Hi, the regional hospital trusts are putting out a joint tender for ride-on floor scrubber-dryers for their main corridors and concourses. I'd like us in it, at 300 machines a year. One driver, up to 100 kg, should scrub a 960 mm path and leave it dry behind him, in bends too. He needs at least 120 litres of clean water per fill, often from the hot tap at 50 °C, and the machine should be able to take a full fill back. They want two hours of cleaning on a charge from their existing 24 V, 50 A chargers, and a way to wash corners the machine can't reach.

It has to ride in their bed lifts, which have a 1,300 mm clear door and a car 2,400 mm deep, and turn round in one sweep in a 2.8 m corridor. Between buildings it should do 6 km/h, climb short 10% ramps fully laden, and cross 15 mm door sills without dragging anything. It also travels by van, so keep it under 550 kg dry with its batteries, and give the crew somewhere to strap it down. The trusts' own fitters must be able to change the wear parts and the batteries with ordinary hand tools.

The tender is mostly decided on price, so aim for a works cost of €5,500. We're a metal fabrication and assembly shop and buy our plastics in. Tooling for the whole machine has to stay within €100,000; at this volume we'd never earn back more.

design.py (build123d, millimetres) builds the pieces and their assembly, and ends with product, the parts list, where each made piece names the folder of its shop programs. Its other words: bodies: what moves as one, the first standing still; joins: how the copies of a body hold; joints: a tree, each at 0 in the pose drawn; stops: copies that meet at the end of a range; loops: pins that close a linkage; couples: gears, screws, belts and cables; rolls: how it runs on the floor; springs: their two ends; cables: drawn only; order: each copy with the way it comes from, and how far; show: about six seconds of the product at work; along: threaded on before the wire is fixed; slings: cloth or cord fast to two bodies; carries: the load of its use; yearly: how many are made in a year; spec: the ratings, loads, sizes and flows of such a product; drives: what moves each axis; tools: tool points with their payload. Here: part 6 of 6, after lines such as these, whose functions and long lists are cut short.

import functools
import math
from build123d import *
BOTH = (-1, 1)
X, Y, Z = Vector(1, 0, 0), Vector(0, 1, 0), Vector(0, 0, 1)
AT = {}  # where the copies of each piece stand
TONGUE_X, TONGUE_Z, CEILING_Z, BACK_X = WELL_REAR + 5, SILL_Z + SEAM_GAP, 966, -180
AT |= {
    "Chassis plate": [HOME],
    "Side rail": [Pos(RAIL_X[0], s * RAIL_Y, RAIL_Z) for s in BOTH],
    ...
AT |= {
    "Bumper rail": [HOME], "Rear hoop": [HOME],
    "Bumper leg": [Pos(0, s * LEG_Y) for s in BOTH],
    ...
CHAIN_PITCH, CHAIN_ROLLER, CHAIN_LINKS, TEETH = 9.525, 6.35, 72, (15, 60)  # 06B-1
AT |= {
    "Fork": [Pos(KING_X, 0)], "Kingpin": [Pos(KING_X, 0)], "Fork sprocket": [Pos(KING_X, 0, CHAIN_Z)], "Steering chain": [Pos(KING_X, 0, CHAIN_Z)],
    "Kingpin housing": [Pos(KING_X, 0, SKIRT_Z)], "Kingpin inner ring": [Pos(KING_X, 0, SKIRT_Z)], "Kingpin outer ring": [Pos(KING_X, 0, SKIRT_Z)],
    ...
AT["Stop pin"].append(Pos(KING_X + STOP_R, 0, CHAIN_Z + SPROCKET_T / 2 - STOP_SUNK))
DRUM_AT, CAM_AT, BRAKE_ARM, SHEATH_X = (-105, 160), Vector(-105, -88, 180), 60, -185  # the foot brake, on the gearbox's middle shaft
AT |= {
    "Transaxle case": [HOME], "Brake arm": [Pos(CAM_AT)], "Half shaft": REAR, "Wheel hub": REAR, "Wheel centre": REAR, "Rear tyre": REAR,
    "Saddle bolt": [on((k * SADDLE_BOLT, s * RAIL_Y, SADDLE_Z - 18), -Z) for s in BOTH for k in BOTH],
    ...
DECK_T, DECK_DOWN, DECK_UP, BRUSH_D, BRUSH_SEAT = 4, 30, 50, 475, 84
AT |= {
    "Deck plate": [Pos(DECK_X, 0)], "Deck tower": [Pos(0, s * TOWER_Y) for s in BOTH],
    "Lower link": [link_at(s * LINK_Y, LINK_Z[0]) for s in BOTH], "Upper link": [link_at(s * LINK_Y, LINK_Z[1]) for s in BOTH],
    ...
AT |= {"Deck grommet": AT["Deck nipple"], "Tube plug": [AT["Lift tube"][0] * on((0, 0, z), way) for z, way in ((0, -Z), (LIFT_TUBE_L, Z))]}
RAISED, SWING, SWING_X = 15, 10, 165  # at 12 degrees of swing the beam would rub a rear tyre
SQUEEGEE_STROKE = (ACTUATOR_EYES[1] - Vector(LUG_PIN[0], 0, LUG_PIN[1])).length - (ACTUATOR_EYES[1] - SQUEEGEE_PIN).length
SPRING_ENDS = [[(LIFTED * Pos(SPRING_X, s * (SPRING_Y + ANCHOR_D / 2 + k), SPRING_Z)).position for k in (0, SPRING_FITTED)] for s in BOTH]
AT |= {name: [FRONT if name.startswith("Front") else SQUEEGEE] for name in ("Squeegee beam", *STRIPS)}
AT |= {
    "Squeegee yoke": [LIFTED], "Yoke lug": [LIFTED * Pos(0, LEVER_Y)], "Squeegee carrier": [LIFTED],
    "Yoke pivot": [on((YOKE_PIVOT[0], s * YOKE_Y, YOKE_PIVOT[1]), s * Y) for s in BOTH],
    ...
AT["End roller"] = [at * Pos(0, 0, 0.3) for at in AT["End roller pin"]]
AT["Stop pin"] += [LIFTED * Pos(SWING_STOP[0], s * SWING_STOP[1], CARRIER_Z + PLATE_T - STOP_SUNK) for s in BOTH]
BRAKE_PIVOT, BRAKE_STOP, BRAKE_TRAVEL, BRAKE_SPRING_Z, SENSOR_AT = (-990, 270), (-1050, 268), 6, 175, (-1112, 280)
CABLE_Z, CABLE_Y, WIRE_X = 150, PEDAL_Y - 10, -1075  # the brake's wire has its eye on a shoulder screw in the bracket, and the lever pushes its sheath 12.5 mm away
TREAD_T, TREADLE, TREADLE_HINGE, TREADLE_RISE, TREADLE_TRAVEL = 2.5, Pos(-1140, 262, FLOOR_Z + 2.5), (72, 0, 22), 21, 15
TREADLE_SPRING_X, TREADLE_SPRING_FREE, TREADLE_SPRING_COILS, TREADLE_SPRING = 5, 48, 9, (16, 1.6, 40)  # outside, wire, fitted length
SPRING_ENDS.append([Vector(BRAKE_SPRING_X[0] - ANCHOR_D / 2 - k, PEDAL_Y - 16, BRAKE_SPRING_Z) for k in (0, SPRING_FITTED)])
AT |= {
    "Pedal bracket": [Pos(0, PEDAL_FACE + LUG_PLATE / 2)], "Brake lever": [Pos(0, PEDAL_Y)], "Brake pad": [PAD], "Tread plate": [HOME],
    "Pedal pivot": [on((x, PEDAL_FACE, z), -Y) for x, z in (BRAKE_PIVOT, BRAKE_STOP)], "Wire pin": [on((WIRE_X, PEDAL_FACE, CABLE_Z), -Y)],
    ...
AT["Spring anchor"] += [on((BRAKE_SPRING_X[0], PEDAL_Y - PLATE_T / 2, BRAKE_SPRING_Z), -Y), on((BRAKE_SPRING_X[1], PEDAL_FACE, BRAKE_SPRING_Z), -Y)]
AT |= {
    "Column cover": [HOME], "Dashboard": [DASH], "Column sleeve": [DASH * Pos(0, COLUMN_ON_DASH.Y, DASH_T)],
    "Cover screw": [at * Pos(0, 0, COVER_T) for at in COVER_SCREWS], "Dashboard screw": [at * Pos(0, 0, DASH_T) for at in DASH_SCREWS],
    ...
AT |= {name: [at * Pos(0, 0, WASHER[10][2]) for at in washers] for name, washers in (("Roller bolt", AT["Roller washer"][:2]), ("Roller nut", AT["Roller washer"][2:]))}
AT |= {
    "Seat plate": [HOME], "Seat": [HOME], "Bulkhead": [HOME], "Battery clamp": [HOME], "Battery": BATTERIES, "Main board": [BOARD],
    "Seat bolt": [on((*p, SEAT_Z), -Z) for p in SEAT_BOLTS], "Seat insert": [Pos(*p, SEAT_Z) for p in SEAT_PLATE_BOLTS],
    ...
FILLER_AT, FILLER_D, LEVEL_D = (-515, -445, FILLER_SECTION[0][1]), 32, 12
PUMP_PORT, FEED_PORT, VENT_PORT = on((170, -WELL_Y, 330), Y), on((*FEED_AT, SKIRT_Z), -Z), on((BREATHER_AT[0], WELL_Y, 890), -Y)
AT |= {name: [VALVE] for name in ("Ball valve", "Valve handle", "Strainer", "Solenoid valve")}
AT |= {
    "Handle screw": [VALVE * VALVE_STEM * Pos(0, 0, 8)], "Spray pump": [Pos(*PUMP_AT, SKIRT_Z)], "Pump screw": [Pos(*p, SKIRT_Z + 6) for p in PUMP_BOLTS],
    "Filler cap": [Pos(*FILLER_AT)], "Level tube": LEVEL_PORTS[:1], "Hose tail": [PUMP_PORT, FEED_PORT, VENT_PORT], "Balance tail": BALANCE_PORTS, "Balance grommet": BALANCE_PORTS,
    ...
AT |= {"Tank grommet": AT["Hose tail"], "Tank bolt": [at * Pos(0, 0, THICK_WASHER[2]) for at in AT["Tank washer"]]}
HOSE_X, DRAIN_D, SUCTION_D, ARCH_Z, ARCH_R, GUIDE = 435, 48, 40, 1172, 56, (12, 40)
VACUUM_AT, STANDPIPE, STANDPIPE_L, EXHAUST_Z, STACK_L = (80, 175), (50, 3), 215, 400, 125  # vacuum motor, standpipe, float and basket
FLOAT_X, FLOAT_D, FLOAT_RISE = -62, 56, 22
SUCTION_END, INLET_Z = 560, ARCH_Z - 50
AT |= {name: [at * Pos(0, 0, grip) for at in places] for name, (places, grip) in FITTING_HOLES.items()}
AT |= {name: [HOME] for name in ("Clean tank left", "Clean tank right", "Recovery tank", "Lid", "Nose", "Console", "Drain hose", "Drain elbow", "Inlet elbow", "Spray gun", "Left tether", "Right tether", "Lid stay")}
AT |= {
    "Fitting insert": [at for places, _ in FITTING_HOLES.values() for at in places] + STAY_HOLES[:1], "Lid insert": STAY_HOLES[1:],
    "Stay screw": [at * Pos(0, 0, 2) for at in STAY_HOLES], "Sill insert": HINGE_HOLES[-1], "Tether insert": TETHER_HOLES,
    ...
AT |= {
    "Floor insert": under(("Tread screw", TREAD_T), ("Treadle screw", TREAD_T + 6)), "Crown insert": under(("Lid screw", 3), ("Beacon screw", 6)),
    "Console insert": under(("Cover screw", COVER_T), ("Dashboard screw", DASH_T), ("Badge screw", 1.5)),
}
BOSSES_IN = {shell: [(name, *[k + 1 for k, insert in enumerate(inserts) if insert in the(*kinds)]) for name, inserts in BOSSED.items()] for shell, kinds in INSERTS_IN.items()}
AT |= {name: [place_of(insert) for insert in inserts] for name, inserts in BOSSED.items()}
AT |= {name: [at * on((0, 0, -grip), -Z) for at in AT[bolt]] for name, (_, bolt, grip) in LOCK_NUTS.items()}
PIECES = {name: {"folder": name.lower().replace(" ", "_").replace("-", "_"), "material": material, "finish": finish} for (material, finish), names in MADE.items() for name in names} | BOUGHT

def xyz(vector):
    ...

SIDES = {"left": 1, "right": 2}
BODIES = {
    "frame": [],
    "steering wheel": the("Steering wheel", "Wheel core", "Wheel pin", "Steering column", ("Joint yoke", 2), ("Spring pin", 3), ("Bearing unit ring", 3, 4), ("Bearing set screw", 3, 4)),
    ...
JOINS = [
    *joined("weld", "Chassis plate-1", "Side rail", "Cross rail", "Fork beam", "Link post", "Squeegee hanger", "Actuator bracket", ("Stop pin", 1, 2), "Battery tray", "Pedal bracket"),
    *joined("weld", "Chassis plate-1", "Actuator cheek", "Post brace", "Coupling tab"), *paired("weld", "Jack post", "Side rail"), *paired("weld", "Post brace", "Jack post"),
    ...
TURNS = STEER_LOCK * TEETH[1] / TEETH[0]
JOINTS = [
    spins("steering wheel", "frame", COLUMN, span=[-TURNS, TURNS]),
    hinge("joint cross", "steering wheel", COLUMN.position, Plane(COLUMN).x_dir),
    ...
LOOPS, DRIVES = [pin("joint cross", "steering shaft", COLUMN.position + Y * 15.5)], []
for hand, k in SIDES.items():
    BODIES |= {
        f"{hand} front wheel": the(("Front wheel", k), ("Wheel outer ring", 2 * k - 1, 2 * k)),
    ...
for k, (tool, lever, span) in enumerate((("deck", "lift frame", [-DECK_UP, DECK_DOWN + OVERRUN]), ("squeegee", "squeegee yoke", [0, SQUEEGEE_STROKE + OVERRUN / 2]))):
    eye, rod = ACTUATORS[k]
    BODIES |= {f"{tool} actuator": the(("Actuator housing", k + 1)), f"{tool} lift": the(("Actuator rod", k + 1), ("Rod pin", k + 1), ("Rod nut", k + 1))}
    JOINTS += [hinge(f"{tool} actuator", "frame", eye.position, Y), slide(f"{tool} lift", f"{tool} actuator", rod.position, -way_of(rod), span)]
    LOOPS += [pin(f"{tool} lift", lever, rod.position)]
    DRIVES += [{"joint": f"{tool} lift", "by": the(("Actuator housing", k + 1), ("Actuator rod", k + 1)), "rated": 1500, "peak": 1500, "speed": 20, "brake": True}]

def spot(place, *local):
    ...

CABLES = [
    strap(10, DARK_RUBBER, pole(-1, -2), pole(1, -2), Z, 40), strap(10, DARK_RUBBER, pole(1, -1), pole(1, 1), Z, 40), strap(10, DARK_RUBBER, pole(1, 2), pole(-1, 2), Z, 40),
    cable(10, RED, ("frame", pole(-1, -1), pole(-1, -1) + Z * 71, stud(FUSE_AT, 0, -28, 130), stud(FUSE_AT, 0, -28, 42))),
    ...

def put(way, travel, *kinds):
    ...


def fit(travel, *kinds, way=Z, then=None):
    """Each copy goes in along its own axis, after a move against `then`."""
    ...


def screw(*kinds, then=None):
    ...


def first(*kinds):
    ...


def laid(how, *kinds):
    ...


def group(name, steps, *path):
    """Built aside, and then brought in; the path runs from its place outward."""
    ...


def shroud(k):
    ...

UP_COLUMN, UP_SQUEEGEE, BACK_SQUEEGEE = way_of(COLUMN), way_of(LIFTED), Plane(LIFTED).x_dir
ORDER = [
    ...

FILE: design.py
    *group("lid", first("Lid") + fit(25, *BOSSES_IN["Lid"]) + fit(20, "Lid insert", "Crown insert") + screw(("Stay screw", 2)) + put(Z, 20, "Beacon base", "Beacon lens", "Beacon cage") + fit(120, "Beacon screw"), Z * 150),
    *[step for k in (1, 2) for step in put(Z, 120, ("Lid hinge leaf", k), ("Lid hinge flap", k))], *screw("Lid screw", "Brow screw"), *laid("tied", "Lid stay"),

    *group("bumper", first("Bumper bar") + put(-Y, 30, ("Bumper leg", 1)) + put(Y, 30, ("Bumper leg", 2)) + fit(30, "Leg sleeve") + put(Z, 30, "Bumper rail") + fit(20, "Ball end"), Z * -120), *screw("Bumper bolt"),
    *group("hoop", first("Rear hoop") + put(X, 60, "Hoop foot"), X * 140), *screw("Hoop bolt", then=Z * -260), *fit(20, "Hoop nut", then=Z * -260),
    *[step for k in (1, 2) for step in put(-Z, 30, ("Brush", k), ("Brush plate", k))], *shroud(1), *shroud(2),

    *group("squeegee", first("Squeegee beam") + put(-UP_SQUEEGEE, 40, "Rear flange") + put(-UP_SQUEEGEE, 40, "Front flange") + fit(60, "Suction spigot", "Carrier stud") + fit(70, "Stud nut")
           + put(UP_SQUEEGEE, 60, "Pitch nut") + put(UP_SQUEEGEE, 50, "Pitch washer") + fit(40, "Squeegee cuff") + put(BACK_SQUEEGEE, 30, "Rear blade") + put(-BACK_SQUEEGEE, 30, "Front blade")
           + group("rear strap", first("Long blade strap", "Short blade strap") + put(BACK_SQUEEGEE, 30, "Strap latch", "Strap guard"), BACK_SQUEEGEE * 30)
           + put(-BACK_SQUEEGEE, 30, "Front blade strap") + screw("Blade screw")
           + fit(20, "Castor bracket") + fit(20, "Bracket knob")
           + [step for k in (1, 2) for step in group(f"castor {k}", first(("Castor head", k), ("Castor fork", k), ("Castor wheel", k)) + put(UP_SQUEEGEE, 30, ("Castor nut", k)), UP_SQUEEGEE * -50)]
           + fit(16, "Castor knob") + fit(20, "End roller") + fit(60, "End roller pin"), BACK_SQUEEGEE * 40, UP_SQUEEGEE * -150), *fit(50, "Squeegee knob"),
    *put(X, 60, "Spray gun"),
]

product = {
    "name": "Ride-on floor scrubber-dryer", "yearly": 300,
    "pieces": PIECES, "bodies": BODIES, "joins": JOINS, "joints": JOINTS, "loops": LOOPS, "drives": DRIVES, "cables": CABLES, "order": ORDER,
    "stops": [{"joint": "steering wheel", "at": s * TURNS, "between": ["Stop pin-3", f"Stop pin-{k}"]} for s, k in zip(BOTH, (1, 2))]
             + [{"joint": "squeegee", "at": s * SWING, "between": ["Squeegee yoke-1", f"Stop pin-{k}"]} for s, k in zip(BOTH, (5, 4))]
             + [{"joint": "brake pedal", "at": at, "between": ["Brake lever-1", "Pedal pivot-2"]} for at in (0, BRAKE_TRAVEL)],
    "couples": [{"follows": "fork", "drive": "steering shaft", "ratio": TEETH[0] / TEETH[1], "between": ["Fork sprocket-1", "Steering pinion-1"], "belt": "Steering chain-1"},
                {"follows": "brake arm", "drive": "brake pedal", "ratio": (BRAKE_PIVOT[1] - CABLE_Z) / BRAKE_ARM, "cable": True}],
    "springs": [{"copy": f"Spring-{k + 1}", "from": [a, xyz(start)], "to": [b, xyz(stop)]}
                for k, ((a, b), (start, stop)) in enumerate(zip([("squeegee yoke", "squeegee")] * 2 + [("brake pedal", "frame")], SPRING_ENDS))]
               + [{"copy": "Treadle spring-1", "from": ["frame", xyz(AT["Treadle spring"][0].position)], "to": ["accelerator", xyz(AT["Treadle spring"][0].position + Z * TREADLE_SPRING[2])]}],
    "slings": [["Left tether-1", "frame", "tank"], ["Right tether-1", "frame", "tank"], ["Lid stay-1", "tank", "lid"]],
    "rolls": {"along": [-1, 0, 0], "wheels": [[f"{hand} {axle} wheel", f"{tyre}-{k}"] for hand, k in SIDES.items() for axle, tyre in (("front", "Front wheel"), ("rear", "Rear tyre"))]},
    "tools": [{"on": "Seat-1", "at": [-520, 0, 912], "payload_kg": 100}],
    "carries": [{"on": ["Seat-1"], "newtons": 1000}, {"on": ["Clean tank left-1", "Clean tank right-1"], "newtons": 1600}, {"on": ["Recovery tank-1"], "newtons": 1300}],
    "show": [
        {"light": True, "seconds": 0.4},
        {"move": {"deck lift": DECK_DOWN, "squeegee lift": SQUEEGEE_STROKE, "left brush": 360, "right brush": -360}, "seconds": 1.4},
        {"move": {"roll": 700, "accelerator": TREADLE_TRAVEL, "left brush": 1800, "right brush": -1800}, "seconds": 2, "steady": True},
        {"move": {"accelerator": 0, "brake pedal": BRAKE_TRAVEL, "steering wheel": 200, "squeegee": -6, "left brush": 2520, "right brush": -2520}, "seconds": 1.2},
        {"move": {"brake pedal": 0, "steering wheel": 0, "squeegee": 0, "deck lift": -DECK_UP, "squeegee lift": 0}, "seconds": 1.4},
        {"move": {"lid": 80}, "seconds": 1}, {"move": {"lid": 0}, "seconds": 0.8},
    ],
    "spec": {"grams": 450000, "volts": 24, "watts": 2700, "flows": [
        {"of": "water", "bar": 0.05, "in": xyz(Vector(FILLER_AT) - Z * 4), "out": xyz(spot(PUMP_PORT, 0, 0, 20)), "bore": 8},
        {"of": "air", "bar": 0.15, "in": [HOSE_X, 0, SUCTION_END + 10], "out": [*VACUUM_AT, CEILING_Z], "open": {"float": 0}, "shut": {"float": FLOAT_RISE}, "bore": 25}]},
}
